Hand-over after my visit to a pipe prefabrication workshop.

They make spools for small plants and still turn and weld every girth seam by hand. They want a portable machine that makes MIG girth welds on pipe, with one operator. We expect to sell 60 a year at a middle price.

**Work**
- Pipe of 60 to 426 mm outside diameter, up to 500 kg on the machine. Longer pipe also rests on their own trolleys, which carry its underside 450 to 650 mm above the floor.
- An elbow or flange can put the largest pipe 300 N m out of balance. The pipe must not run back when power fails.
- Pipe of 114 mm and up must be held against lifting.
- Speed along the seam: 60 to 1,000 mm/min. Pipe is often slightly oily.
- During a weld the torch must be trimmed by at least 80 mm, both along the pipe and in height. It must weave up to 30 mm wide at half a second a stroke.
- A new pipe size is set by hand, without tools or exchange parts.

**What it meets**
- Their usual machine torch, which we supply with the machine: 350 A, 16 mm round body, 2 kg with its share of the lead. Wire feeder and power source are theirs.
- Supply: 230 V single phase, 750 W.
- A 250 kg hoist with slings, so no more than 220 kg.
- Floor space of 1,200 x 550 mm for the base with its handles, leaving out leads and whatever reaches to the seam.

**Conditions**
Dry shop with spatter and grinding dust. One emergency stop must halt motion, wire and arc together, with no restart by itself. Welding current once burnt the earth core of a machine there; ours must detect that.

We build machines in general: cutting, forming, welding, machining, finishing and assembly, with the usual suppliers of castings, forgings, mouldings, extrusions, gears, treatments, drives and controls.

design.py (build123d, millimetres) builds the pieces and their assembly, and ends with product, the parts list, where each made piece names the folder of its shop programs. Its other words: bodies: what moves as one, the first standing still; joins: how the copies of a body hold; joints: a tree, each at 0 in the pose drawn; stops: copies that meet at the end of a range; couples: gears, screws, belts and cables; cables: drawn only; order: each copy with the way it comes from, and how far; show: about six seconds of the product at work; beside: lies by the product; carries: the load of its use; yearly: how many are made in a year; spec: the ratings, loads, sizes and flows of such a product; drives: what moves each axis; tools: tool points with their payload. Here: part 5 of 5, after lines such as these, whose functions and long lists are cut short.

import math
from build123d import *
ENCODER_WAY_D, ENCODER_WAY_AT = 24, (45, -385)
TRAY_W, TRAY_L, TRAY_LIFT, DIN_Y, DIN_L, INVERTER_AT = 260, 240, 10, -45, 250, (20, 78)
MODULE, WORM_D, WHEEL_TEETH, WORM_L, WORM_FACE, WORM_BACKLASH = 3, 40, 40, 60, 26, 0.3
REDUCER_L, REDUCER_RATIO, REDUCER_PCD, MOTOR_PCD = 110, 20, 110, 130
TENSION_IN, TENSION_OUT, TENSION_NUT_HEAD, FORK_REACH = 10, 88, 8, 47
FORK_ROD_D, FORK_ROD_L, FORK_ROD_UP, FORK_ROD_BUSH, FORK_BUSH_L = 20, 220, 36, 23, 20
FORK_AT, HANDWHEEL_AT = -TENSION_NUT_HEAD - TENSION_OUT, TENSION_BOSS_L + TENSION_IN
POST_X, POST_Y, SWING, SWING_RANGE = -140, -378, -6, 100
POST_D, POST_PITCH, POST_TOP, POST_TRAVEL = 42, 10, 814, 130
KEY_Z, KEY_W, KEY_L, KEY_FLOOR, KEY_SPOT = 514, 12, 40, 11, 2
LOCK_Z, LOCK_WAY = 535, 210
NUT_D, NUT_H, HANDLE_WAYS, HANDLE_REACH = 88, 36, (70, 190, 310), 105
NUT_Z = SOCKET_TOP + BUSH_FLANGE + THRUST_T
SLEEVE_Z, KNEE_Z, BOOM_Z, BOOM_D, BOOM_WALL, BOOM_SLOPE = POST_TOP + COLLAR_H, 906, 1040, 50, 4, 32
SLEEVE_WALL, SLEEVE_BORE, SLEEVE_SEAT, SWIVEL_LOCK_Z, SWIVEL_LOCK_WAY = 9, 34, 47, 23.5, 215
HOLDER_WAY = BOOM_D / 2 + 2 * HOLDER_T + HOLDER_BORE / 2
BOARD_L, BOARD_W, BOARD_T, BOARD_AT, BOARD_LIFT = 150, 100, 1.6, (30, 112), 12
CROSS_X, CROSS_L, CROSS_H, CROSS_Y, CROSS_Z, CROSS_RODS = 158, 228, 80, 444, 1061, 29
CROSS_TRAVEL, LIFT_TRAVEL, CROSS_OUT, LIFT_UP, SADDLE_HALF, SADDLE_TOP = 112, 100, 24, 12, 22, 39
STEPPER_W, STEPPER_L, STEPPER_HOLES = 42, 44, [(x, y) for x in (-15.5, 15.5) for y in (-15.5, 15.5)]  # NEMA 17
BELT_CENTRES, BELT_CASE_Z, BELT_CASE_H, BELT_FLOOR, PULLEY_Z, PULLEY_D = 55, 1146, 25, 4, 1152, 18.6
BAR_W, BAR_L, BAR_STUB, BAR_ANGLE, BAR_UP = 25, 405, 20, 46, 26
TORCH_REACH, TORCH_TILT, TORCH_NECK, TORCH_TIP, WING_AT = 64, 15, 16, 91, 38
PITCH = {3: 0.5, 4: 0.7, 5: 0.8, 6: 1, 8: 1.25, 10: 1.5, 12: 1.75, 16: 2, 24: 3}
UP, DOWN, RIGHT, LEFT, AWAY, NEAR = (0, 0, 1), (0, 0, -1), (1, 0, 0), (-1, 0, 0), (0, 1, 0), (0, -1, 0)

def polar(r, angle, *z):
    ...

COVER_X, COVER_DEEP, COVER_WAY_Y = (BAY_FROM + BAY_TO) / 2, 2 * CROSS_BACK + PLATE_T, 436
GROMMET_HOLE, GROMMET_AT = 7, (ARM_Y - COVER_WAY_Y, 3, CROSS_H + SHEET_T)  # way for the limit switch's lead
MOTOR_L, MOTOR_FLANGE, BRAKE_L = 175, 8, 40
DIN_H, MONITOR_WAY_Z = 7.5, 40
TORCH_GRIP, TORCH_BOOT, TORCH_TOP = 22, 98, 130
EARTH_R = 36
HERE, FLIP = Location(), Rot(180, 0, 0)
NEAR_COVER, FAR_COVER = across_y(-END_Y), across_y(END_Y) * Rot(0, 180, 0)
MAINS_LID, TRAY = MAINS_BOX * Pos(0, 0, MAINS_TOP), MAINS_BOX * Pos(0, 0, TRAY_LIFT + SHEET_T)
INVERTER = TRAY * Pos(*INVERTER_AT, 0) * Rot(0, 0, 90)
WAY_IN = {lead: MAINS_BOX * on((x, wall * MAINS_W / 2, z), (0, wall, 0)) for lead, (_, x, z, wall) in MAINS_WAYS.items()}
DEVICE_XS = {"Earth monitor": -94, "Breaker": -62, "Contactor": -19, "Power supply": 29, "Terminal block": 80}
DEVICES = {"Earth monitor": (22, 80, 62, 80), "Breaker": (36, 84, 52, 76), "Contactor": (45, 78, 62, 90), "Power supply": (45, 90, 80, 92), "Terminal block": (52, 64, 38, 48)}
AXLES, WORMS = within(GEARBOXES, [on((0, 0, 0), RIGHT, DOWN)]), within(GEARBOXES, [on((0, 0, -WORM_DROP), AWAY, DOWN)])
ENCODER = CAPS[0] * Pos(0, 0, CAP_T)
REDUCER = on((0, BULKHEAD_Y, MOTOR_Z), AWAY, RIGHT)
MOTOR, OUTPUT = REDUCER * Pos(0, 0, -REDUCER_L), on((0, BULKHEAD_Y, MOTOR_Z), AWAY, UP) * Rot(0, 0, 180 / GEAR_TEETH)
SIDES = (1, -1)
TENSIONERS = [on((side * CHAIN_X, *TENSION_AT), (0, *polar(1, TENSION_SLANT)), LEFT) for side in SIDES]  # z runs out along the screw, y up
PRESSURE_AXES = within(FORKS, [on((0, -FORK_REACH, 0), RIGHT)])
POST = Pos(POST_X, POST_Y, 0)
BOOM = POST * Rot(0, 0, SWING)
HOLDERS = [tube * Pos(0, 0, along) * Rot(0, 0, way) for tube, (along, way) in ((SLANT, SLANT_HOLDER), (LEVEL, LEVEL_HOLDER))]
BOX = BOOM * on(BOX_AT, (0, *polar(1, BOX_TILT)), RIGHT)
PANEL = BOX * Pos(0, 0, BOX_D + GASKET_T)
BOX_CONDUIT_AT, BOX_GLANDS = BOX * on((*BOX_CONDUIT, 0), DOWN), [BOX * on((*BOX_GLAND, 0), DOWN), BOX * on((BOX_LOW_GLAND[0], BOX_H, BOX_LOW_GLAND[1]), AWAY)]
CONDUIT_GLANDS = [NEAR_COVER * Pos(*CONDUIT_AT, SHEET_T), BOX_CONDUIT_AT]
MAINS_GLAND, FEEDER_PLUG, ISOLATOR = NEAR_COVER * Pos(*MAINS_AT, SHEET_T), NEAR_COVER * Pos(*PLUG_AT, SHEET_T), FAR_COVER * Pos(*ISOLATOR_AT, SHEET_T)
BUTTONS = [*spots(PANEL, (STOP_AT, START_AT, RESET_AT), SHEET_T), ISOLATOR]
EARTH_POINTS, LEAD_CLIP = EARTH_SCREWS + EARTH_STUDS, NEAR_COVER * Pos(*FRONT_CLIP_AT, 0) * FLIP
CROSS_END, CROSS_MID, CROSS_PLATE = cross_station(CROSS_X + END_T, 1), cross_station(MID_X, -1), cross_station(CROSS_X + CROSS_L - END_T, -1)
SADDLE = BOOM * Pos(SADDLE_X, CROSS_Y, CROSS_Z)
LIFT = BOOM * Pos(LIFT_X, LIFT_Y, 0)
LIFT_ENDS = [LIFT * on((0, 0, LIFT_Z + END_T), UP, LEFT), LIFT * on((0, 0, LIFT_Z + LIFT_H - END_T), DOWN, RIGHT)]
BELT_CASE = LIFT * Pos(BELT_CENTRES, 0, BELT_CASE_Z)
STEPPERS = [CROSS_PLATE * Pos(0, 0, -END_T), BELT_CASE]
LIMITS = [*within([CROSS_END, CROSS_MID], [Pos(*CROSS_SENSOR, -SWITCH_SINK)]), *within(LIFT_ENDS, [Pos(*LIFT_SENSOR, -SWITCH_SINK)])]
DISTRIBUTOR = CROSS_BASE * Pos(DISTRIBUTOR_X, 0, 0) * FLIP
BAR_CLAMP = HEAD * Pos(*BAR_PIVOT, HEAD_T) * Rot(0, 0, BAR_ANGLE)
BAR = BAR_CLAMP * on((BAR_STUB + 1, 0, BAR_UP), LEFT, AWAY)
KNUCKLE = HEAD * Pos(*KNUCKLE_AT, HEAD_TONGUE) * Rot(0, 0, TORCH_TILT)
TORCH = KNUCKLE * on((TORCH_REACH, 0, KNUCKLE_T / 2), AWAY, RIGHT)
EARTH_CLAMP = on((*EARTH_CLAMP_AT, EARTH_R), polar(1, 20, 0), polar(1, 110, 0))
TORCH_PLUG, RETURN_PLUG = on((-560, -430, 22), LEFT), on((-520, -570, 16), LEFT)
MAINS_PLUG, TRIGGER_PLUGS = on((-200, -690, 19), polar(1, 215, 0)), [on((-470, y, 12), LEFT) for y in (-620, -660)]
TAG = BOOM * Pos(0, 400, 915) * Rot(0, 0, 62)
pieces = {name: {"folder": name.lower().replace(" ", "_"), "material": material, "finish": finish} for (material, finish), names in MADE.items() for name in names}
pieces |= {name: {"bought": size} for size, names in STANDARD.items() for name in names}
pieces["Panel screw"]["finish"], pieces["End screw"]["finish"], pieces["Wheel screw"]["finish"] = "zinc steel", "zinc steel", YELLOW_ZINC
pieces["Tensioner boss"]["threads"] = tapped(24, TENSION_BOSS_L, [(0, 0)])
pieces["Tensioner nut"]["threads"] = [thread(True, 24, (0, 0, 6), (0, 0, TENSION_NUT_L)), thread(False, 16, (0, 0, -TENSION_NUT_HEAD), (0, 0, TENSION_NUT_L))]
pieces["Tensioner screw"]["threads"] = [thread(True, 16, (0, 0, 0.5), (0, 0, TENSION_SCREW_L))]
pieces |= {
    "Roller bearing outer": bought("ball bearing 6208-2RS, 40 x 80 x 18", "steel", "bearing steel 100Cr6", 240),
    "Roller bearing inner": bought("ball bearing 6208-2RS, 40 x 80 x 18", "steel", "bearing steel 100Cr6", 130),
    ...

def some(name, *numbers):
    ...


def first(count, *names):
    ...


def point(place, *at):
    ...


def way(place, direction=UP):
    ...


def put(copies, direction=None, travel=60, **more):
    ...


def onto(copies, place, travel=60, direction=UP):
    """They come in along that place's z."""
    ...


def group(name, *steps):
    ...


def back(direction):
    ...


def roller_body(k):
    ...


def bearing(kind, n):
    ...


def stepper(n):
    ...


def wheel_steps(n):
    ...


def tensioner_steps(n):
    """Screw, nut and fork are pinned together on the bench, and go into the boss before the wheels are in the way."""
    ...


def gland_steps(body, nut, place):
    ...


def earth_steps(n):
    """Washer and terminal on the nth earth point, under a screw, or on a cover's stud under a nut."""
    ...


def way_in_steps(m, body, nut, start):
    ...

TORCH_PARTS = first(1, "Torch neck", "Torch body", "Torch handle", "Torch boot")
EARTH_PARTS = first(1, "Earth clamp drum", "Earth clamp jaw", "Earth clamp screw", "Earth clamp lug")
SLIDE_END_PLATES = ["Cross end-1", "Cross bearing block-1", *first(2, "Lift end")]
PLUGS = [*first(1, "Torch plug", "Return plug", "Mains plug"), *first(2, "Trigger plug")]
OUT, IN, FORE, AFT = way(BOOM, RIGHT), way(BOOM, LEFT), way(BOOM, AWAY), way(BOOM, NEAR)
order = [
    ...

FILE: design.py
    put(first(1, "Encoder case", "Encoder hub"), NEAR, 120), put(first(2, "Encoder screw"), NEAR, 60), put("Deck grommet-1", UP, 30),
    # springs, near hood and post
    put(first(2, "Chain spring"), path=[[0, 0, -15], [0, 26, 0], [0, 0, -300]]), put(first(2, "Double hook"), path=[[0, 0, -9], [0, 17, 0], [0, 0, 300]]),
    put("Rest pin-1", LEFT, 50), put("Rest pin-2", RIGHT, 50),
    group("near hood", put("Near base-1"), put(first(2, "Near hood side"), UP), put("Near hood-1", UP, 180)),
    put("@near hood", UP, 260), put(first(3, "Hood screw"), UP, 30),
    put("Thrust washer-1", UP), group("capstan", put("Capstan nut-1"), *[put(f"Capstan handle-{k + 1}", polar(1, w, 0), 30) for k, w in enumerate(HANDLE_WAYS)]),
    group("post", put("Post-1"), put("@capstan", path=[[0, 0, 270], [0, 0, 100]], lead=POST_PITCH, at=point(POST)), put("Collar-1", UP, 100), put("Collar set screw-1", AWAY, 30)),
    put("@post", UP, 250), put(["Post key-1", "Keeper screw-1"], AWAY, 30), put(first(2, "Key screw"), AWAY, 20), put("Post lever-1", polar(1, LOCK_WAY, 0), 40),
    # far hood, tensioners and wheels
    group("far hood", put("Far base-1"), put(first(2, "Far hood side", "Anchor hook"), UP), put("Far hood-1", UP, 220), put("Tensioner boss-1", RIGHT), put("Tensioner boss-2", LEFT)),
    put("@far hood", UP, 220), put(some("Hood screw", *range(4, 10)), UP, 30), *tensioner_steps(1), *tensioner_steps(2),
    *[step for n in range(1, 5) for step in wheel_steps(n)],
    # the electrics
    *[step for n in range(3, 8) for step in earth_steps(n)],
    group("tray", put("Electrical plate-1"), put(first(5, "Clinch nut"), DOWN, 20), put(first(1, "DIN rail", "Inverter"), UP),
          *[put(f"{name}-1", RIGHT, 250) for name in DEVICE_XS], put(first(4, "Device screw"), UP, 20), *earth_steps(1)),
    group("mains box", put("Mains box-1"), *way_in_steps(16, "Mains gland", "Mains nut", 2), *way_in_steps(12, "Box gland", "Box gland nut", 3), *way_in_steps(20, "Control gland", "Control nut", 1),
          put("@tray", UP, 130), put(first(4, "Tray screw"), UP, 130), *earth_steps(2), put("Mains lid-1", UP, 20), put(some("Mains box screw", 5, 6, 7, 8), UP, 20)),
    put("@mains box", RIGHT, 330), put(first(4, "Mains box screw"), UP, 20),
    # the boom
    group("boom", put("Boom sleeve-1"), put("Boom slant-1", UP), put("Boom level-1", FORE), put("Cross arm-1", FORE, 120), put("Box flange-1", FORE),
          put("Swivel bush-1", DOWN), put("Swivel bush-2", DOWN, 30)),
    put("@boom", UP, 80), onto("Swivel lever-1", BOOM, 35, polar(1, SWIVEL_LOCK_WAY, 0)),
    *[onto(f"{name}-{n}", place, 20, RIGHT) for n, place in enumerate(HOLDERS, 1) for name in ("Lead holder", "Holder screw")],
    # the controller
    *[group(f"box side {n}", put(f"Box side-{n}"), onto(some("Clinch nut", *nuts), BOX, 20, DOWN)) for n, nuts in ((1, (8, 9)), (2, (6, 7)))],
    group("box", put("Box shell-1"), put("@box side 1", OUT), put("@box side 2", IN), onto(first(4, "Standoff"), BOX, 30, DOWN),
          *gland_steps("Conduit gland-2", "Conduit nut-2", BOX_CONDUIT_AT), *[s for k in (0, 1) for s in gland_steps(f"Box gland-{k + 1}", f"Box gland nut-{k + 1}", BOX_GLANDS[k])]),
    onto("@box", BOX), onto(first(4, "Box screw"), BOX, 140), onto("Control board-1", BOX, 140), onto(first(4, "Board screw"), BOX, 140),
    group("panel", put("Box panel-1"), onto("Touch screen-1", BOX), onto(first(4, "Screen screw"), BOX, 40, DOWN),
          *gland_steps("Emergency stop-1", "Button nut-1", PANEL), *gland_steps("Start button-1", "Button nut-2", PANEL), *gland_steps("Reset button-1", "Button nut-3", PANEL)),
    onto("Box gasket-1", BOX), onto("@panel", BOX), onto(first(4, "Box panel screw"), BOX, 20),
    # the slides
    *[group(f"slide end {n + 1}", put(plate), onto(f"Slide shim-{n + 1}", place, 20), onto(f"Limit switch-{n + 1}", place, 30, DOWN), onto(f"Switch nut-{n + 1}", place, 20, DOWN))
      for n, (plate, place) in enumerate(zip(SLIDE_END_PLATES, (CROSS_END, CROSS_MID, *LIFT_ENDS)))],
    group("cross motor", put("Cross motor plate-1"), put(stepper(1), OUT, 40), put(first(4, "Cross motor screw"), IN, 30)),
    group("lift motor", put("Belt case-1"), put(stepper(2), DOWN, 40), put(first(4, "Belt case screw"), UP, 40), put("Motor pulley-1", UP, 40)),
    group("slides", put("Saddle-1"), put(some("Slide bush", 1, 2), IN, 30), put(some("Slide bush", 3, 4), OUT, 70), put(some("Slide bush", 5, 6), DOWN, 50), put("Slide bush-7", UP, 30),
          put(first(1, "Ball screw", "Ball nut"), OUT, 150), put("Ball nut set screw-1", FORE, 20), put(first(1, "Lead screw", "Lead nut"), UP, 100), put("Lead nut set screw-1", AFT, 20),
          put(first(2, "Cross rod"), IN, 150), put(bearing("Slide", 1), IN, 20), put("@slide end 1", IN, 20), put(bearing("Slide", 2), OUT, 50), put("@slide end 2", OUT, 70),
          put("Shaft coupling-1", OUT, 50), put("@cross motor", OUT, 40),
          put("Cross base-1", FORE, 20), put(first(6, "Cross screw"), FORE, 25), put("Distributor-1", FORE, 20), put(first(2, "Distributor screw"), FORE, 30)),
    put("@slides", AFT), put(first(4, "Arm screw"), AFT, 80),
    put("Coupling cover-1", AFT, 70), put(first(2, "Coupling cover screw"), UP, 20), put(some("Coupling cover screw", 3, 4), DOWN, 20), put("Grommet-1", UP, 20),
    put("Spatter shield-1", DOWN, 20), put(first(3, "Shield screw"), DOWN, 20),
    put(first(2, "Lift rod"), UP, 100), put(bearing("Slide", 3), DOWN, 20), put("@slide end 3", DOWN, 20), put("Screw pulley-1", UP, 100),
    put("Lift plate-1", AFT, 20), put(some("Lift screw", 1, 3), AFT, 25), put("@lift motor", OUT, 70), put(first(2, "Belt washer"), AFT, 25), put(first(2, "Belt setting screw"), AFT, 25),
    put("Belt-1", in_place="wound"),  # the endless belt is dropped over the screw's open end and laid on both pulleys
    put(bearing("Slide", 4), UP, 60), put("@slide end 4", UP, 70), put(some("Lift screw", 2, 4), AFT, 25),
    put("Belt lid-1", OUT, 60), put(some("Belt case screw", 5, 6), UP, 20), put("Jog knob-1", UP, 50), put("Knob set screw-1", FORE, 20),
    # the torch holder
    put("Rod clamp-1", AFT, 20), put(first(2, "Rod clamp screw"), AFT, 45), put("Torch rod-1", DOWN, 100), put("Rod clip-1", IN, 20), put("Rod lever-1", AFT, 35),
    put("Swivel head-1", DOWN, 50), put("Head pin-1", AFT, 40), put("Head lever-1", FORE, 25),
    group("bar", put("Bar clamp-1"), put("Stop pin-1", FORE, 20), onto("Setting bar-1", BAR), onto("Bar plug-1", BAR, 20, DOWN), onto("Bar plug-2", BAR, 20), onto("Bar lever-1", BAR_CLAMP, 20, AWAY)),
    put("@bar", AFT, 12), put("Disc springs-1", FORE, 20), put("Bar pivot screw-1", FORE, 55),
    group("knuckle", put("Knuckle-1"), onto("Knuckle pin-1", KNUCKLE, 20, RIGHT)), put("@knuckle", OUT), put("Star knob-1", AFT, 40),
    onto("Torch clamp-1", KNUCKLE, 40, RIGHT), onto("Wing insert-1", TORCH, 20), onto("Wing screw-1", TORCH, 20), onto(TORCH_PARTS, TORCH, 110), put("Torch pinch screw-1", AFT, 30),
    # covers, chains and leads
    group("near cover", put("Near cover-1"), *gland_steps("Conduit gland-1", "Conduit nut-1", NEAR_COVER), *gland_steps("Mains gland-1", "Mains nut-1", NEAR_COVER),
          *gland_steps("Feeder socket-1", "Feeder nut-1", NEAR_COVER), *earth_steps(9), put("Earth stud-5", NEAR, 20), put("Lead clip-1", AWAY, 20), put("Earth nut-5", AWAY, 20)),
    put("@near cover", NEAR), put(first(6, "End screw"), NEAR, 20),
    group("far cover", put("Far cover-1"), *gland_steps("Isolator-1", "Button nut-4", FAR_COVER), *earth_steps(8)),
    put("@far cover", AWAY), put(some("End screw", *range(7, 13)), AWAY, 20),
    *[group(f"side panel {n}", put(f"Side panel-{n}"), *earth_steps(9 + n)) for n in (1, 2)],
    put("@side panel 1", RIGHT, 70), put(first(6, "Panel screw"), RIGHT, 20), put("@side panel 2", LEFT, 70), put(some("Panel screw", *range(7, 13)), LEFT, 20),
    put(first(2, "Chain"), in_place="threaded"), put(EARTH_PARTS, UP), put([*PLUGS, "Tag-1"], DOWN),
]

bodies = {
    "stand": ["Left frame-1"],
    "near roller": roller_body(0),
    "far roller": roller_body(1),
    "worm line": [*first(2, "Worm", "Coupling key"), *first(4, "Worm bearing inner"), *first(1, "Worm coupling", "Spur gear", "Gear key", "Gear set screw", "Encoder hub")],
    "reducer output": ["Reducer output-1", "Spur gear-2", "Gear key-2", "Gear set screw-2"],
    "motor rotor": ["Motor rotor-1", "Reducer input-1"],
    **{f"{side} fork": [f"{name}-{n}" for name in ("Tensioner fork", "Fork pin", "Fork rod", "Fork set screw", "Roller axle", "Tip bearing outer")] for n, side in ((1, "right"), (2, "left"))},
    **{f"{side} handwheel": [f"{name}-{n}" for name in ("Tensioner screw", "Handwheel", "Handwheel pin", "Tip bearing inner")] for n, side in ((1, "right"), (2, "left"))},
    **{f"{side} pressure roller": [f"Pressure roller-{n}", f"Roller bush-{n}"] for n, side in ((1, "right"), (2, "left"))},
    "capstan": ["Capstan nut-1", *first(3, "Capstan handle")],
    "post": first(1, "Post", "Collar", "Collar set screw"),
    "boom": [*first(1, "Boom sleeve", "Boom slant", "Boom level", "Cross arm", "Box flange", "Swivel lever", "Box shell", "Control board", "Box gasket", "Box panel", "Touch screen", "Emergency stop",
                    "Start button", "Reset button", "Spatter shield", "Cross base", "Cross end", "Cross bearing block", "Cross motor plate", "Stepper frame", "Stepper stator", "Distributor", "Coupling cover", "Grommet"),
             *first(2, "Swivel bush", "Box side", "Lead holder", "Holder screw", "Box gland", "Box gland nut", "Cross rod", "Slide bearing outer", "Slide shim", "Limit switch", "Switch nut", "Distributor screw"),
             *some("Clinch nut", 6, 7, 8, 9), *first(3, "Button nut", "Shield screw"),
             *first(4, "Box screw", "Standoff", "Board screw", "Box panel screw", "Screen screw", "Arm screw", "Cross motor screw", "Coupling cover screw"), *first(6, "Cross screw"), "Conduit gland-2", "Conduit nut-2"],
    "cross screw": [*first(1, "Ball screw", "Shaft coupling", "Stepper rotor"), *first(2, "Slide bearing inner")],
    "saddle": [*first(1, "Saddle", "Ball nut", "Lead nut", "Ball nut set screw", "Lead nut set screw"), *first(7, "Slide bush")],
    "head": [*first(1, "Lift plate", "Belt case", "Belt lid", "Belt", "Rod clamp", "Rod lever", "Torch rod", "Swivel head", "Head lever", "Knuckle", "Star knob", "Knuckle pin", "Torch clamp",
                    "Rod clip", "Head pin", "Wing insert", "Wing screw", "Torch pinch screw", "Disc springs"), *TORCH_PARTS, *first(2, "Lift end", "Lift rod", "Rod clamp screw", "Belt washer", "Belt setting screw"),
             *first(4, "Lift screw"), *first(6, "Belt case screw"), *[copy for name in ("Slide bearing outer", "Slide shim", "Limit switch", "Switch nut") for copy in some(name, 3, 4)], "Stepper frame-2", "Stepper stator-2"],
    "lift screw": [*first(1, "Lead screw", "Screw pulley", "Jog knob", "Knob set screw"), *some("Slide bearing inner", 3, 4)],
    "lift rotor": ["Stepper rotor-2", "Motor pulley-1"],
    "bar": [*first(1, "Bar clamp", "Setting bar", "Bar lever", "Bar pivot screw", "Stop pin"), *first(2, "Bar plug")],
    "tag": ["Tag-1"],
}


def joined(kind, one, *others):
    return [[one, other, kind] for other in others]


def paired(kind, ones, others):
    return [[a, b, kind] for a, b in zip(ones, others)]


CROSS_MEMBERS = [*first(1, "Top plate", "Near frame", "Far frame", "Bulkhead", "Spring beam"), *first(2, "Tray rail")]
joins = [
    # MIG fillets on the stand and the hoods' bases, TIG on sheet and boom
    *joined("weld", "Left frame-1", *CROSS_MEMBERS, *some("Foot", 2, 4), "Peg pad-3", "Peg-3", "Socket-1"), *joined("weld", "Right frame-1", *CROSS_MEMBERS, *some("Foot", 1, 3), *first(2, "Peg pad", "Peg")),
    *paired("weld", first(3, "Peg pad"), first(3, "Peg")),
    *joined("weld", "Far frame-1", *first(2, "Chain peg")),
    *joined("weld", "Top plate-1", "Near frame-1", "Far frame-1", "Bulkhead-1"), *joined("weld", "Socket-1", "Top plate-1", "Peg-4"),
    *joined("weld", "Near base-1", *first(2, "Near hood side")), *joined("weld", "Near hood-1", *first(2, "Near hood side")),
    *joined("weld", "Far base-1", *first(2, "Far hood side", "Anchor hook")), *joined("weld", "Far hood-1", *first(2, "Far hood side")), *paired("weld", first(2, "Far hood side"), first(2, "Tensioner boss")),
    *joined("weld", "Boom slant-1", "Boom sleeve-1", "Boom level-1"), *joined("weld", "Boom level-1", "Cross arm-1", "Box flange-1"), *joined("weld", "Box shell-1", *first(2, "Box side")),
    *paired("press", first(4, "Peg pin"), first(4, "Peg")), *paired("press", first(4, "Housing dowel"), some("Housing", 1, 1, 2, 2)),
    *paired("press", first(4, "Roller seal"), first(4, "Side cover")), *paired("press", first(4, "Worm seal"), first(4, "Worm cap")),
    *paired("press", first(4, "Roller bearing inner"), some("Roller shaft", 1, 1, 2, 2)), *paired("press", first(4, "Worm bearing inner"), some("Worm", 1, 1, 2, 2)),
    *paired("press", first(2, "Guide tube", "Rest pin"), first(2, "Tensioner boss", "Double hook")), *joined("press", "Swivel head-1", "Head pin-1"),
    *paired("press", first(4, "Fork rod bush"), some("Guide tube", 1, 1, 2, 2)), *paired("press", first(2, "Fork pin", "Handwheel pin"), first(2, "Tensioner fork", "Tensioner screw")),
    *joined("press", "Electrical plate-1", *first(5, "Clinch nut")), *paired("press", some("Clinch nut", 6, 7, 8, 9), some("Box side", 2, 2, 1, 1)),
    *paired("press", first(4, "Slide bearing inner"), ["Ball screw-1"] * 2 + ["Lead screw-1"] * 2),
    *paired("press", first(2, "Roller axle"), first(2, "Tensioner fork")), *paired("press", first(2, "Roller bush"), first(2, "Pressure roller")),
    *joined("press", "Socket-1", "Socket bush-1"), *joined("press", "Capstan nut-1", *first(3, "Capstan handle")), *joined("press", "Boom sleeve-1", *first(2, "Swivel bush")),
    *joined("press", "Box shell-1", *first(4, "Standoff")), *joined("press", "Saddle-1", *first(7, "Slide bush")), *joined("press", "Bar clamp-1", "Stop pin-1"),
    *joined("snap", "Coupling cover-1", "Grommet-1"), *joined("snap", "Top plate-1", "Deck grommet-1"), *joined("snap", "Torch rod-1", "Rod clip-1"),
    *joined("press", "Setting bar-1", *first(2, "Bar plug")), *joined("press", "Knuckle-1", "Knuckle pin-1"),
    *paired("press", first(5, "Earth stud"), ["Far cover-1", "Near cover-1", *first(2, "Side panel"), "Near cover-1"]),
    *paired("overmould", first(4, "Tread"), first(4, "Wheel")),
    *paired("linked", first(2, "Chain"), first(2, "Double hook")), *paired("linked", first(2, "Chain"), first(2, "Anchor hook")),
    *paired("linked", first(2, "Chain spring"), first(2, "Double hook")), *joined("linked", "Spring beam-1", *first(2, "Chain spring")),
    *joined("clamp", "DIN rail-1", *first(1, *DEVICE_XS)), *joined("clamp", "Encoder hub-1", "Worm-1"), *joined("clamp", "Reducer input-1", "Motor rotor-1"),
    *joined("clamp", "Shaft coupling-1", "Ball screw-1", "Stepper rotor-1"),
    *joined("clamp", "Screw pulley-1", "Lead screw-1"), *joined("clamp", "Motor pulley-1", "Stepper rotor-2"), *joined("clamp", "Rod clamp-1", "Torch rod-1"), *joined("clamp", "Torch clamp-1", "Torch body-1"),
]


def joint(name, kind, parent, child, place, axis=UP, **more):
    return {"name": name, "type": kind, "on": parent, "moves": child, "at": point(place), "axis": way(place, axis), **more}


CAPSTAN_TURN, BAR_LEVEL = 360 * POST_TRAVEL / POST_PITCH, {"bar": BAR_ANGLE}
SWIVEL_ENDS, CROSS_ENDS, LIFT_RANGE = [-SWING_RANGE - SWING, SWING_RANGE - SWING], [CROSS_OUT - CROSS_TRAVEL, CROSS_OUT], [LIFT_UP - LIFT_TRAVEL, LIFT_UP]
TENSION_TURNS = [-360 * TENSION_IN / PITCH[16], 360 * TENSION_OUT / PITCH[16]]
TENSION_SIDES = list(zip((1, 2), ("right", "left")))
joints = [
    joint("rollers", "hinge", "stand", "far roller", AXLES[1]),
    joint("near roller", "hinge", "stand", "near roller", AXLES[0], DOWN),
    joint("worm line", "hinge", "stand", "worm line", WORMS[1]),
    joint("reducer output", "hinge", "stand", "reducer output", REDUCER),
    joint("motor rotor", "hinge", "stand", "motor rotor", MOTOR),
    *[j for n, side in TENSION_SIDES for j in (
        joint(f"{side} tensioner", "slide", "stand", f"{side} fork", TENSIONERS[n - 1] * Pos(0, FORK_ROD_UP, 0), range=[-TENSION_IN, TENSION_OUT]),
        joint(f"{side} handwheel", "hinge", f"{side} fork", f"{side} handwheel", TENSIONERS[n - 1] * Pos(0, 0, FORK_AT), range=TENSION_TURNS),
        joint(f"{side} pressure roller", "hinge", f"{side} fork", f"{side} pressure roller", PRESSURE_AXES[n - 1]))],
    joint("capstan", "hinge", "stand", "capstan", POST * Pos(0, 0, NUT_Z), range=[-CAPSTAN_TURN, CAPSTAN_TURN], after=BAR_LEVEL, holds_by=["Post lever-1", "Post-1"]),
    joint("boom height", "slide", "stand", "post", POST * Pos(0, 0, KEY_Z), range=[-POST_TRAVEL, POST_TRAVEL], after=BAR_LEVEL, holds_by=["Post lever-1", "Post-1"]),
    joint("boom swivel", "hinge", "post", "boom", POST * Pos(0, 0, SLEEVE_Z), range=SWIVEL_ENDS, after=BAR_LEVEL, holds_by=["Swivel lever-1", "Post-1"]),
    joint("cross", "slide", "boom", "saddle", SADDLE, RIGHT, range=CROSS_ENDS, after=BAR_LEVEL),
    joint("cross screw", "hinge", "boom", "cross screw", CROSS_END),
    joint("lift", "slide", "saddle", "head", LIFT * Pos(0, 0, CROSS_Z), range=LIFT_RANGE),
    joint("lift screw", "hinge", "head", "lift screw", LIFT * Pos(0, 0, PULLEY_Z)),
    joint("lift rotor", "hinge", "head", "lift rotor", BELT_CASE),
    joint("bar", "hinge", "head", "bar", BAR_CLAMP, DOWN, range=[0, BAR_ANGLE], holds_by=["Disc springs-1", "Bar pivot screw-1"]),
    joint("tag", "hinge", "boom", "tag", TAG, slack=True),
]
stops = [
    *[{"joint": "boom height", "at": end, "between": ["Post-1", "Post key-1"]} for end in (-POST_TRAVEL, POST_TRAVEL)],
    *[{"joint": "boom swivel", "at": end, "between": ["Boom sleeve-1", "Collar-1"]} for end in SWIVEL_ENDS],
    *[{"joint": "bar", "at": end, "between": ["Stop pin-1", "Swivel head-1"]} for end in (0, BAR_ANGLE)],
    *[{"joint": "cross", "at": end, "between": ["Saddle-1", plate]} for end, plate in zip(CROSS_ENDS, ("Cross end-1", "Cross bearing block-1"))],
    *[{"joint": "lift", "at": end, "between": ["Saddle-1", plate]} for end, plate in zip(LIFT_RANGE, ("Lift end-2", "Lift end-1"))],
    *[s for n, side in TENSION_SIDES for s in ({"joint": f"{side} tensioner", "at": -TENSION_IN, "between": [f"Handwheel-{n}", f"Tensioner boss-{n}"]},
                                               {"joint": f"{side} tensioner", "at": TENSION_OUT, "between": [f"Tensioner fork-{n}", f"Tensioner nut-{n}"]})],
]
couples = [
    {"follows": "worm line", "drive": "rollers", "ratio": -WHEEL_TEETH, "between": ["Worm-2", "Worm wheel-2"]},
    {"follows": "near roller", "drive": "worm line", "ratio": -1 / WHEEL_TEETH, "between": ["Worm wheel-1", "Worm-1"]},
    {"follows": "reducer output", "drive": "worm line", "ratio": -1, "between": ["Spur gear-2", "Spur gear-1"]},
    {"follows": "motor rotor", "drive": "reducer output", "ratio": REDUCER_RATIO, "between": ["Reducer input-1", "Reducer output-1"], "unit": True},
    *[{"follows": f"{side} tensioner", "drive": f"{side} handwheel", "ratio": PITCH[16] / 360, "between": [f"Tensioner nut-{n}", f"Tensioner screw-{n}"]} for n, side in TENSION_SIDES],
    {"follows": "boom height", "drive": "capstan", "ratio": -POST_PITCH / 360, "between": ["Post-1", "Capstan nut-1"]},
    {"follows": "cross screw", "drive": "cross", "ratio": -360 / 10, "between": ["Ball screw-1", "Ball nut-1"], "unit": True},
    {"follows": "lift screw", "drive": "lift", "ratio": 360 / 2, "between": ["Lead screw-1", "Lead nut-1"], "unit": True},
    {"follows": "lift rotor", "drive": "lift screw", "between": ["Motor pulley-1", "Screw pulley-1"], "belt": "Belt-1"},
]


def via(body, place, *points):
    """Points on a cable's way; (x, y, z, direction) fixes its heading."""
    return [(body, point(place, *p[:3]), way(place, p[3]) if len(p) > 3 else None) for p in points]


def cable(d, *runs, finish="black rubber"):
    stations = [station for run in runs for station in run]
    at = [Vector(*p) for _, p, _ in stations]
    unit = lambda a, b: (at[b] - at[a]).normalized() if 0 <= a and b < len(at) else Vector()
    return {"d": d, "finish": finish, "through": [[body, p, heading or list((unit(k - 1, k) + unit(k, k + 1)).normalized())] for k, (body, p, heading) in enumerate(stations)]}


def terminal(name, side, end, heading):
    """The screw on a rail device's near (-1) or far (1) shoulder."""
    width, length, shoulder, _ = DEVICES[name]
    return via("stand", TRAY * Pos(DEVICE_XS[name], DIN_Y, 0), (side * width / 4, end * (length / 4 + 11), shoulder - 3, heading))


def link(d, start, end, *between):
    """A wire from one terminal to another, by points over the electrical plate."""
    return cable(d, terminal(*start, UP), via("stand", TRAY, *between), terminal(*end, DOWN))


def through(lead, heading):
    """A lead's way through its gland in the mains box, outward (UP) or inward (DOWN)."""
    return via("stand", WAY_IN[lead], *[(0, 0, z, heading) for z in (-10, 24)[::heading[2]]])


def inner_end(lead, heading):
    return via("stand", WAY_IN[lead], (0, 0, -10, heading))


def lug(n, side, away=True):
    """That side of the nth earth point's terminal, for a wire that leaves it or arrives."""
    return via("stand", EARTH_POINTS[n - 1], (5 * side[0], 5 * side[1], 1.7, side if away else tuple(back(side))))


def earth_wire(*runs):
    return cable(3, *runs, finish="green plastic")


BOARD = BOX * Pos(*BOARD_AT, BOARD_LIFT + BOARD_T)
BOARD_PLUGS = {"supply": (-66, -22), "stop": (-66, 4), "screen": (-66, 26), "cross motor": (-10, -42), "head": (45, 42), "start": (66, 14), "reset": (66, -22)}


def board_plug(name, heading):
    return via("boom", BOARD, (*BOARD_PLUGS[name], 0, heading))


# Rails and what hangs on them:
#   230 V, 3.3 A: mains plug, isolator, breaker; from there the 24 V supply, and through the contactor the inverter. All but the isolator lie in the sealed mains box.
#   Earth: the cord's core passes unbroken through the earth monitor to the electrical plate; from there to the terminal block (inverter, motor, supply), the box and the stand, and from the stand to each of its four covers.
#   Inverter, 3 x 230 V, 1.4 A (2.5 A peak): roller motor. Its relay lifts the 24 V brake (0.8 A) and starts the fan. The encoder goes to its input.
#     The motor's thermal switch goes by two more cores of the motor's lead to the inverter's trip input.
#     The motor could give 580 N m at the rollers; the inverter holds it to the worm wheels' 250, and 500 for 10 s.
#   24 V, 4 A: the earth monitor's contact, the terminal block, then the conduit to the control board (fused 3 A), with RS-485, the stop loop and the torch relay's contact.
#   Control board: two DRV8825 drivers (1.5 A) for the cross and lift steppers; inputs for four limit switches and the start button; touch screen on RS-485; 5 V, 0.2 A for its logic.
#   Emergency stop: one contact drops the contactor's coil; the other drops a self-holding relay, and with it the steppers, the torch relay and the logic, so that rotation, weave, wire feed and arc stop together.
#     The relay's second pole keeps the contactor out. After a stop or a loss of supply only the reset button closes it, and the logic then starts afresh and waits for the start button.
#   Welding current, 350 A, comes from a separate source by the torch lead and returns by the rotary earth clamp.
#     Should it stray by chains and stand into the earth core, which bears it for 0.4 s, the earth monitor opens the 24 V and so the torch relay.
cables = [
    cable(18, via("stand", CONDUIT_GLANDS[0], (0, 0, -9, UP), (0, 0, 18, UP)),
          via("stand", HERE, (75, -508, 72), (10, -540, 20), (-70, -535, 11), (-169, -522, 18), (-258, -495, 85), (-297, -450, 190), (-280, -405, 364), (-254, -365, 554), (-236, -368, 729)),
          via("boom", BOOM, (-74, 8, 890), (-56, 70, 985), (-44, 160, 1045)), via("boom", HOLDERS[1], (HOLDER_WAY, 0, 0, UP)), via("boom", BOOM, (-82, 410, 1056)), via("boom", BOX_CONDUIT_AT, (0, 0, 18, DOWN), (0, 0, -9, DOWN))),
    cable(16, via("head", TORCH, (0, 0, TORCH_TOP, UP)), via("head", BOOM, (318, 328, 1062)), via("boom", BOOM, (208, 291, 1068), (100, 245, 1076), (18, 198, 1068)), via("boom", HOLDERS[0], (HOLDER_WAY, 0, 0, DOWN)),
          via("boom", BOOM, (-26, 80, 996), (-44, 8, 945), (-26, -52, 880)),
          via("stand", HERE, (-168, -434, 597), (-176, -438, 456), (-215, -440, 295), (-310, -500, 150), (-420, -460, 45)), via("stand", TORCH_PLUG, (0, 0, 0, UP))),
    cable(14, via("stand", EARTH_CLAMP, (0, EARTH_R + 98, 21, AWAY)),
          via("stand", HERE, (600, 130, 175), (500, 250, 70), (370, 215, 8), (301, 30, 7), (350, -93, 7), (420, -250, 7), (335, -380, 7), (184, -480, 7), (60, -590, 7), (-210, -590, 7)),
          via("stand", RETURN_PLUG, (0, 0, 0, UP))),
    cable(8, via("stand", FEEDER_PLUG, (0, 0, 52, UP)), via("stand", HERE, (20, -530, 85), (-40, -600, 35), (-160, -625, 5), (-330, -620, 5)), via("stand", TRIGGER_PLUGS[0], (0, 0, 0, UP))),
    cable(6, via("stand", FEEDER_PLUG, (-6, 4, 52, UP)), via("stand", HERE, (6, -528, 96), (-50, -590, 56), (-170, -642, 4), (-330, -658, 4)), via("stand", TRIGGER_PLUGS[1], (0, 0, 0, UP))),
    cable(8, via("stand", MAINS_PLUG, (0, 0, 0, DOWN)), via("stand", HERE, (-110, -645, 28), (-60, -560, 48)), via("stand", MAINS_GLAND, (0, 0, 24, DOWN), (0, 0, -12, DOWN)),
          via("stand", HERE, (-52, -305, 98)), through("cord", DOWN)),
    cable(6, inner_end("cord", DOWN), via("stand", TRAY, (-118, -100, 44), (-124, 0, 48), (-102, 80, 62)), through("to isolator", UP), via("stand", HERE, (-52, 260, 122)), via("stand", ISOLATOR, (5, 0, -55, UP))),
    cable(6, via("stand", ISOLATOR, (-5, 0, -55, DOWN)), via("stand", HERE, (-30, 262, 112)), through("from isolator", DOWN), via("stand", TRAY, (-69, 40, 70)), terminal("Breaker", -1, 1, DOWN)),
    link(3, ("Breaker", 1, -1), ("Contactor", -1, -1), (-43, -77, 76)), link(3, ("Breaker", 1, 1), ("Power supply", -1, 1), (-42, -10, 82), (0, -10, 94)),
    link(3, ("Power supply", 1, -1), ("Earth monitor", 1, -1), (32, -94, 92), (-25, -106, 84), (-80, -90, 78)),
    link(3, ("Earth monitor", 1, 1), ("Terminal block", -1, 1), (-80, 2, 82), (-10, 20, 88), (55, 10, 68)),
    link(3, ("Contactor", 1, -1), ("Terminal block", -1, -1), (-4, -92, 74), (28, -104, 70), (60, -90, 58)),
    cable(6, terminal("Contactor", 1, 1, UP), via("stand", TRAY, (-2, 6, 74), (40, 26, 50), (96, 36, 28)), via("stand", INVERTER, (-16, -58, 22, AWAY))),
    cable(8, via("stand", INVERTER, (18, -58, 72, NEAR)), via("stand", TRAY, (122, 55, 80), (112, -60, 84)), through("motor", UP), via("stand", HERE, (102, -236, 196), (98, -195, 234)), via("stand", MOTOR, (95, 20, -125, UP))),
    cable(5, via("stand", INVERTER, (0, -58, 86, NEAR)), via("stand", TRAY, (102, 50, 90), (80, -60, 86)), through("brake", UP), via("stand", HERE, (78, -226, 192), (84, -180, 246)), via("stand", MOTOR, (59.5, 0, -MOTOR_L - 25, LEFT))),
    cable(5, via("stand", ENCODER, (0, 24, 20, AWAY)), via("stand", HERE, (55, -330, 395), (*ENCODER_WAY_AT, 345, DOWN), (*ENCODER_WAY_AT, 315, DOWN), (50, -320, 200)), through("encoder", DOWN),
          via("stand", TRAY, (62, -70, 80), (100, 45, 62)), via("stand", INVERTER, (-4, -58, 58, AWAY))),
    cable(12, terminal("Terminal block", 1, -1, UP), via("stand", TRAY, (93, -96, 54)), through("control", UP), via("stand", HERE, (88, -300, 120)), via("stand", CONDUIT_GLANDS[0], (0, 0, -9, UP))),
    cable(8, terminal("Terminal block", -1, -1, UP), via("stand", TRAY, (63, -94, 52)), through("feeder", UP), via("stand", HERE, (46, -320, 120)), via("stand", FEEDER_PLUG, (0, 0, -14, UP))),
    cable(5, terminal("Terminal block", 1, 1, UP), via("stand", TRAY, (98, 4, 52), (108, 48, 44)), via("stand", INVERTER, (-4, -58, 40, AWAY))),
    earth_wire(inner_end("cord", DOWN), via("stand", TRAY, *[(DEVICE_XS["Earth monitor"], DIN_Y + y, MONITOR_WAY_Z, AWAY) for y in (-44, 44)], (-95, 30, 16)), lug(1, NEAR, False)),
    earth_wire(terminal("Terminal block", -1, 1, UP), via("stand", TRAY, (62, 2, 46), (20, 20, 14), (-60, 30, 8)), lug(1, RIGHT, False)),
    earth_wire(lug(2, LEFT), via("stand", HERE, (-126, 144, 118), (-138, 162, 122)), lug(3, AWAY, False)),
    earth_wire(lug(4, LEFT), via("stand", HERE, (112, 166, 102), (98, 200, 104), (70, 360, 140), (60, 406, 126)), lug(8, NEAR, False)),
    earth_wire(lug(7, AWAY), via("stand", HERE, (5, -314, 98), (14, -370, 160), (20, -408, 240)), via("stand", LEAD_CLIP, (6, 9, 2.7, LEFT), (-6, 9, 2.7, LEFT)), lug(9, RIGHT, False)),
    earth_wire(lug(6, AWAY), via("stand", HERE, (138, 150, 252), (142, 70, 240)), lug(10, RIGHT, False)),
    earth_wire(lug(5, AWAY), via("stand", HERE, (-138, 150, 252), (-142, 70, 240)), lug(11, LEFT, False)),
    cable(8, via("boom", BOX_CONDUIT_AT, (0, 0, -9, DOWN)), via("boom", BOX, (-58, 74, 55)), board_plug("supply", DOWN)),
    cable(4, board_plug("screen", UP), via("boom", PANEL, (-32, 110, -28, UP))),
    cable(4, board_plug("stop", UP), via("boom", BOX, (20, 85, 55)), via("boom", BUTTONS[0], (0, 0, -45, UP))),
    cable(4, board_plug("start", UP), via("boom", BUTTONS[1], (0, 0, -40, UP))),
    cable(4, board_plug("reset", UP), via("boom", BUTTONS[2], (0, 0, -40, UP))),
    cable(5, board_plug("cross motor", UP), via("boom", BOX, (21, 55, 45)), via("boom", BOX_GLANDS[0], (0, 0, -12, UP), (0, 0, 17, UP)),
          via("boom", BOOM, (14, 466, 1102), (42, 445, 1055), (100, 432, 1005), (200, 428, 982), (300, 436, 990), (390, 444, 1012)), via("boom", STEPPERS[0], (-STEPPER_W / 2, 0, -39, RIGHT))),
    cable(5, board_plug("head", UP), via("boom", BOX, (84, 156, 40)), via("boom", BOX_GLANDS[1], (0, 0, -12, UP), (0, 0, 17, UP)), via("boom", BOOM, (130, 630, 985), (250, 550, 1020)),
          via("boom", DISTRIBUTOR, (0, 0, 20, DOWN))),
    cable(4, via("boom", DISTRIBUTOR, (15, 0, 12, RIGHT)), via("boom", BOOM, (335, 496, 1030), (350, 485, 970), (380, 440, 950)), via("head", BOOM, (400, 400, 1000), (402, 400, 1085)),
          via("head", STEPPERS[1], (STEPPER_W / 2, 0, -39, LEFT))),
    cable(3, via("boom", DISTRIBUTOR, (-15, 0, 18, LEFT)), via("boom", BOOM, (230, 505, 1030), (148, 480, 1015), (123, 440, 1030)), via("boom", LIMITS[0], (0, 0, -22, UP))),
    cable(3, via("boom", DISTRIBUTOR, (15, -10, 12, RIGHT)), via("boom", BOOM, (335, 486, 1098), (352, 455, 1116), (COVER_X + GROMMET_AT[1], COVER_WAY_Y, 1107, DOWN), (COVER_X + GROMMET_AT[1], COVER_WAY_Y, 1098, DOWN)), via("boom", LIMITS[1], (0, 0, -22, UP))),
    cable(3, via("boom", DISTRIBUTOR, (5, 10, 20, UP)), via("boom", BOOM, (305, 510, 990), (300, 455, 940)), via("head", LIMITS[2], (0, 0, -22, UP))),
    cable(3, via("boom", DISTRIBUTOR, (5, -10, 20, UP)), via("boom", BOOM, (285, 500, 1140), (262, 440, 1220), (268, 392, 1238)), via("head", LIMITS[3], (0, 0, -22, UP))),
    *[cable(4, via("boom", BOOM, (0, 400, BOOM_Z + 27, (side, 0, 0)), (27.5 * side, 400, BOOM_Z, DOWN), (18 * side, 400, 1005)), via("tag", TAG, (0, 0, -3, DOWN)), finish="#3c50dc plastic") for side in SIDES],
]

WEAVE = [{"move": {"rollers": 45 * k, "cross": -20 + 15 * (-1) ** k}, "seconds": 0.5, "steady": True} for k in range(1, 7)]
product = {
    "name": "Portable chain-clamp pipe welding machine",
    "yearly": 60,
    "pieces": pieces, "bodies": bodies, "joins": joins, "joints": joints, "stops": stops, "couples": couples, "cables": cables, "order": order,
    "drives": [
        {"joint": "rollers", "by": ["Motor stator-1", "Motor rotor-1"], "rated": 250, "peak": 500, "speed": 10, "brake": True},
        {"joint": "cross", "by": ["Stepper stator-1", "Stepper rotor-1"], "rated": 120, "peak": 220, "speed": 120},
        {"joint": "lift", "by": ["Stepper stator-2", "Stepper rotor-2"], "rated": 200, "peak": 350, "speed": 5},
    ],
    "tools": [{"on": "Torch neck-1", "at": point(TORCH, 0, 0, -TORCH_TIP), "payload_kg": 2}],
    "carries": [{"on": first(4, "Tread"), "newtons": 4900}],
    "beside": [*EARTH_PARTS, *PLUGS],
    "show": [
        {"move": {"bar": BAR_ANGLE}, "seconds": 0.6}, {"move": {"boom swivel": 50}, "seconds": 0.8}, {"move": {"capstan": 1440, "right handwheel": -1080, "left handwheel": -1080}, "seconds": 1},
        {"move": {"boom swivel": 0}, "seconds": 0.8}, {"move": {"lift": -60, "cross": -20}, "seconds": 0.7}, *WEAVE, {"move": {"lift": 0, "cross": 0}, "seconds": 0.6},
    ],
    "spec": {"grams": 168000, "volts": 230, "watts": 750, "loads": [
        *[{"on": f"Anchor hook-{n}", "newtons": 1500, "way": [0, -1, 0]} for n in (1, 2)],
        *[{"on": f"Pressure roller-{n}", "newtons": 2000, "way": [0, 0.69, 0.72]} for n in (1, 2)],
        {"joint": "boom swivel", "newton_metres": 75}], "work": [
        {"drive": "capstan", "by": "hand", "out": "boom height", "travel": 2 * POST_TRAVEL, "newtons": 450},
        {"drive": "right handwheel", "by": "hand", "out": "right tensioner", "travel": TENSION_IN + TENSION_OUT, "newtons": 2300}]},
}
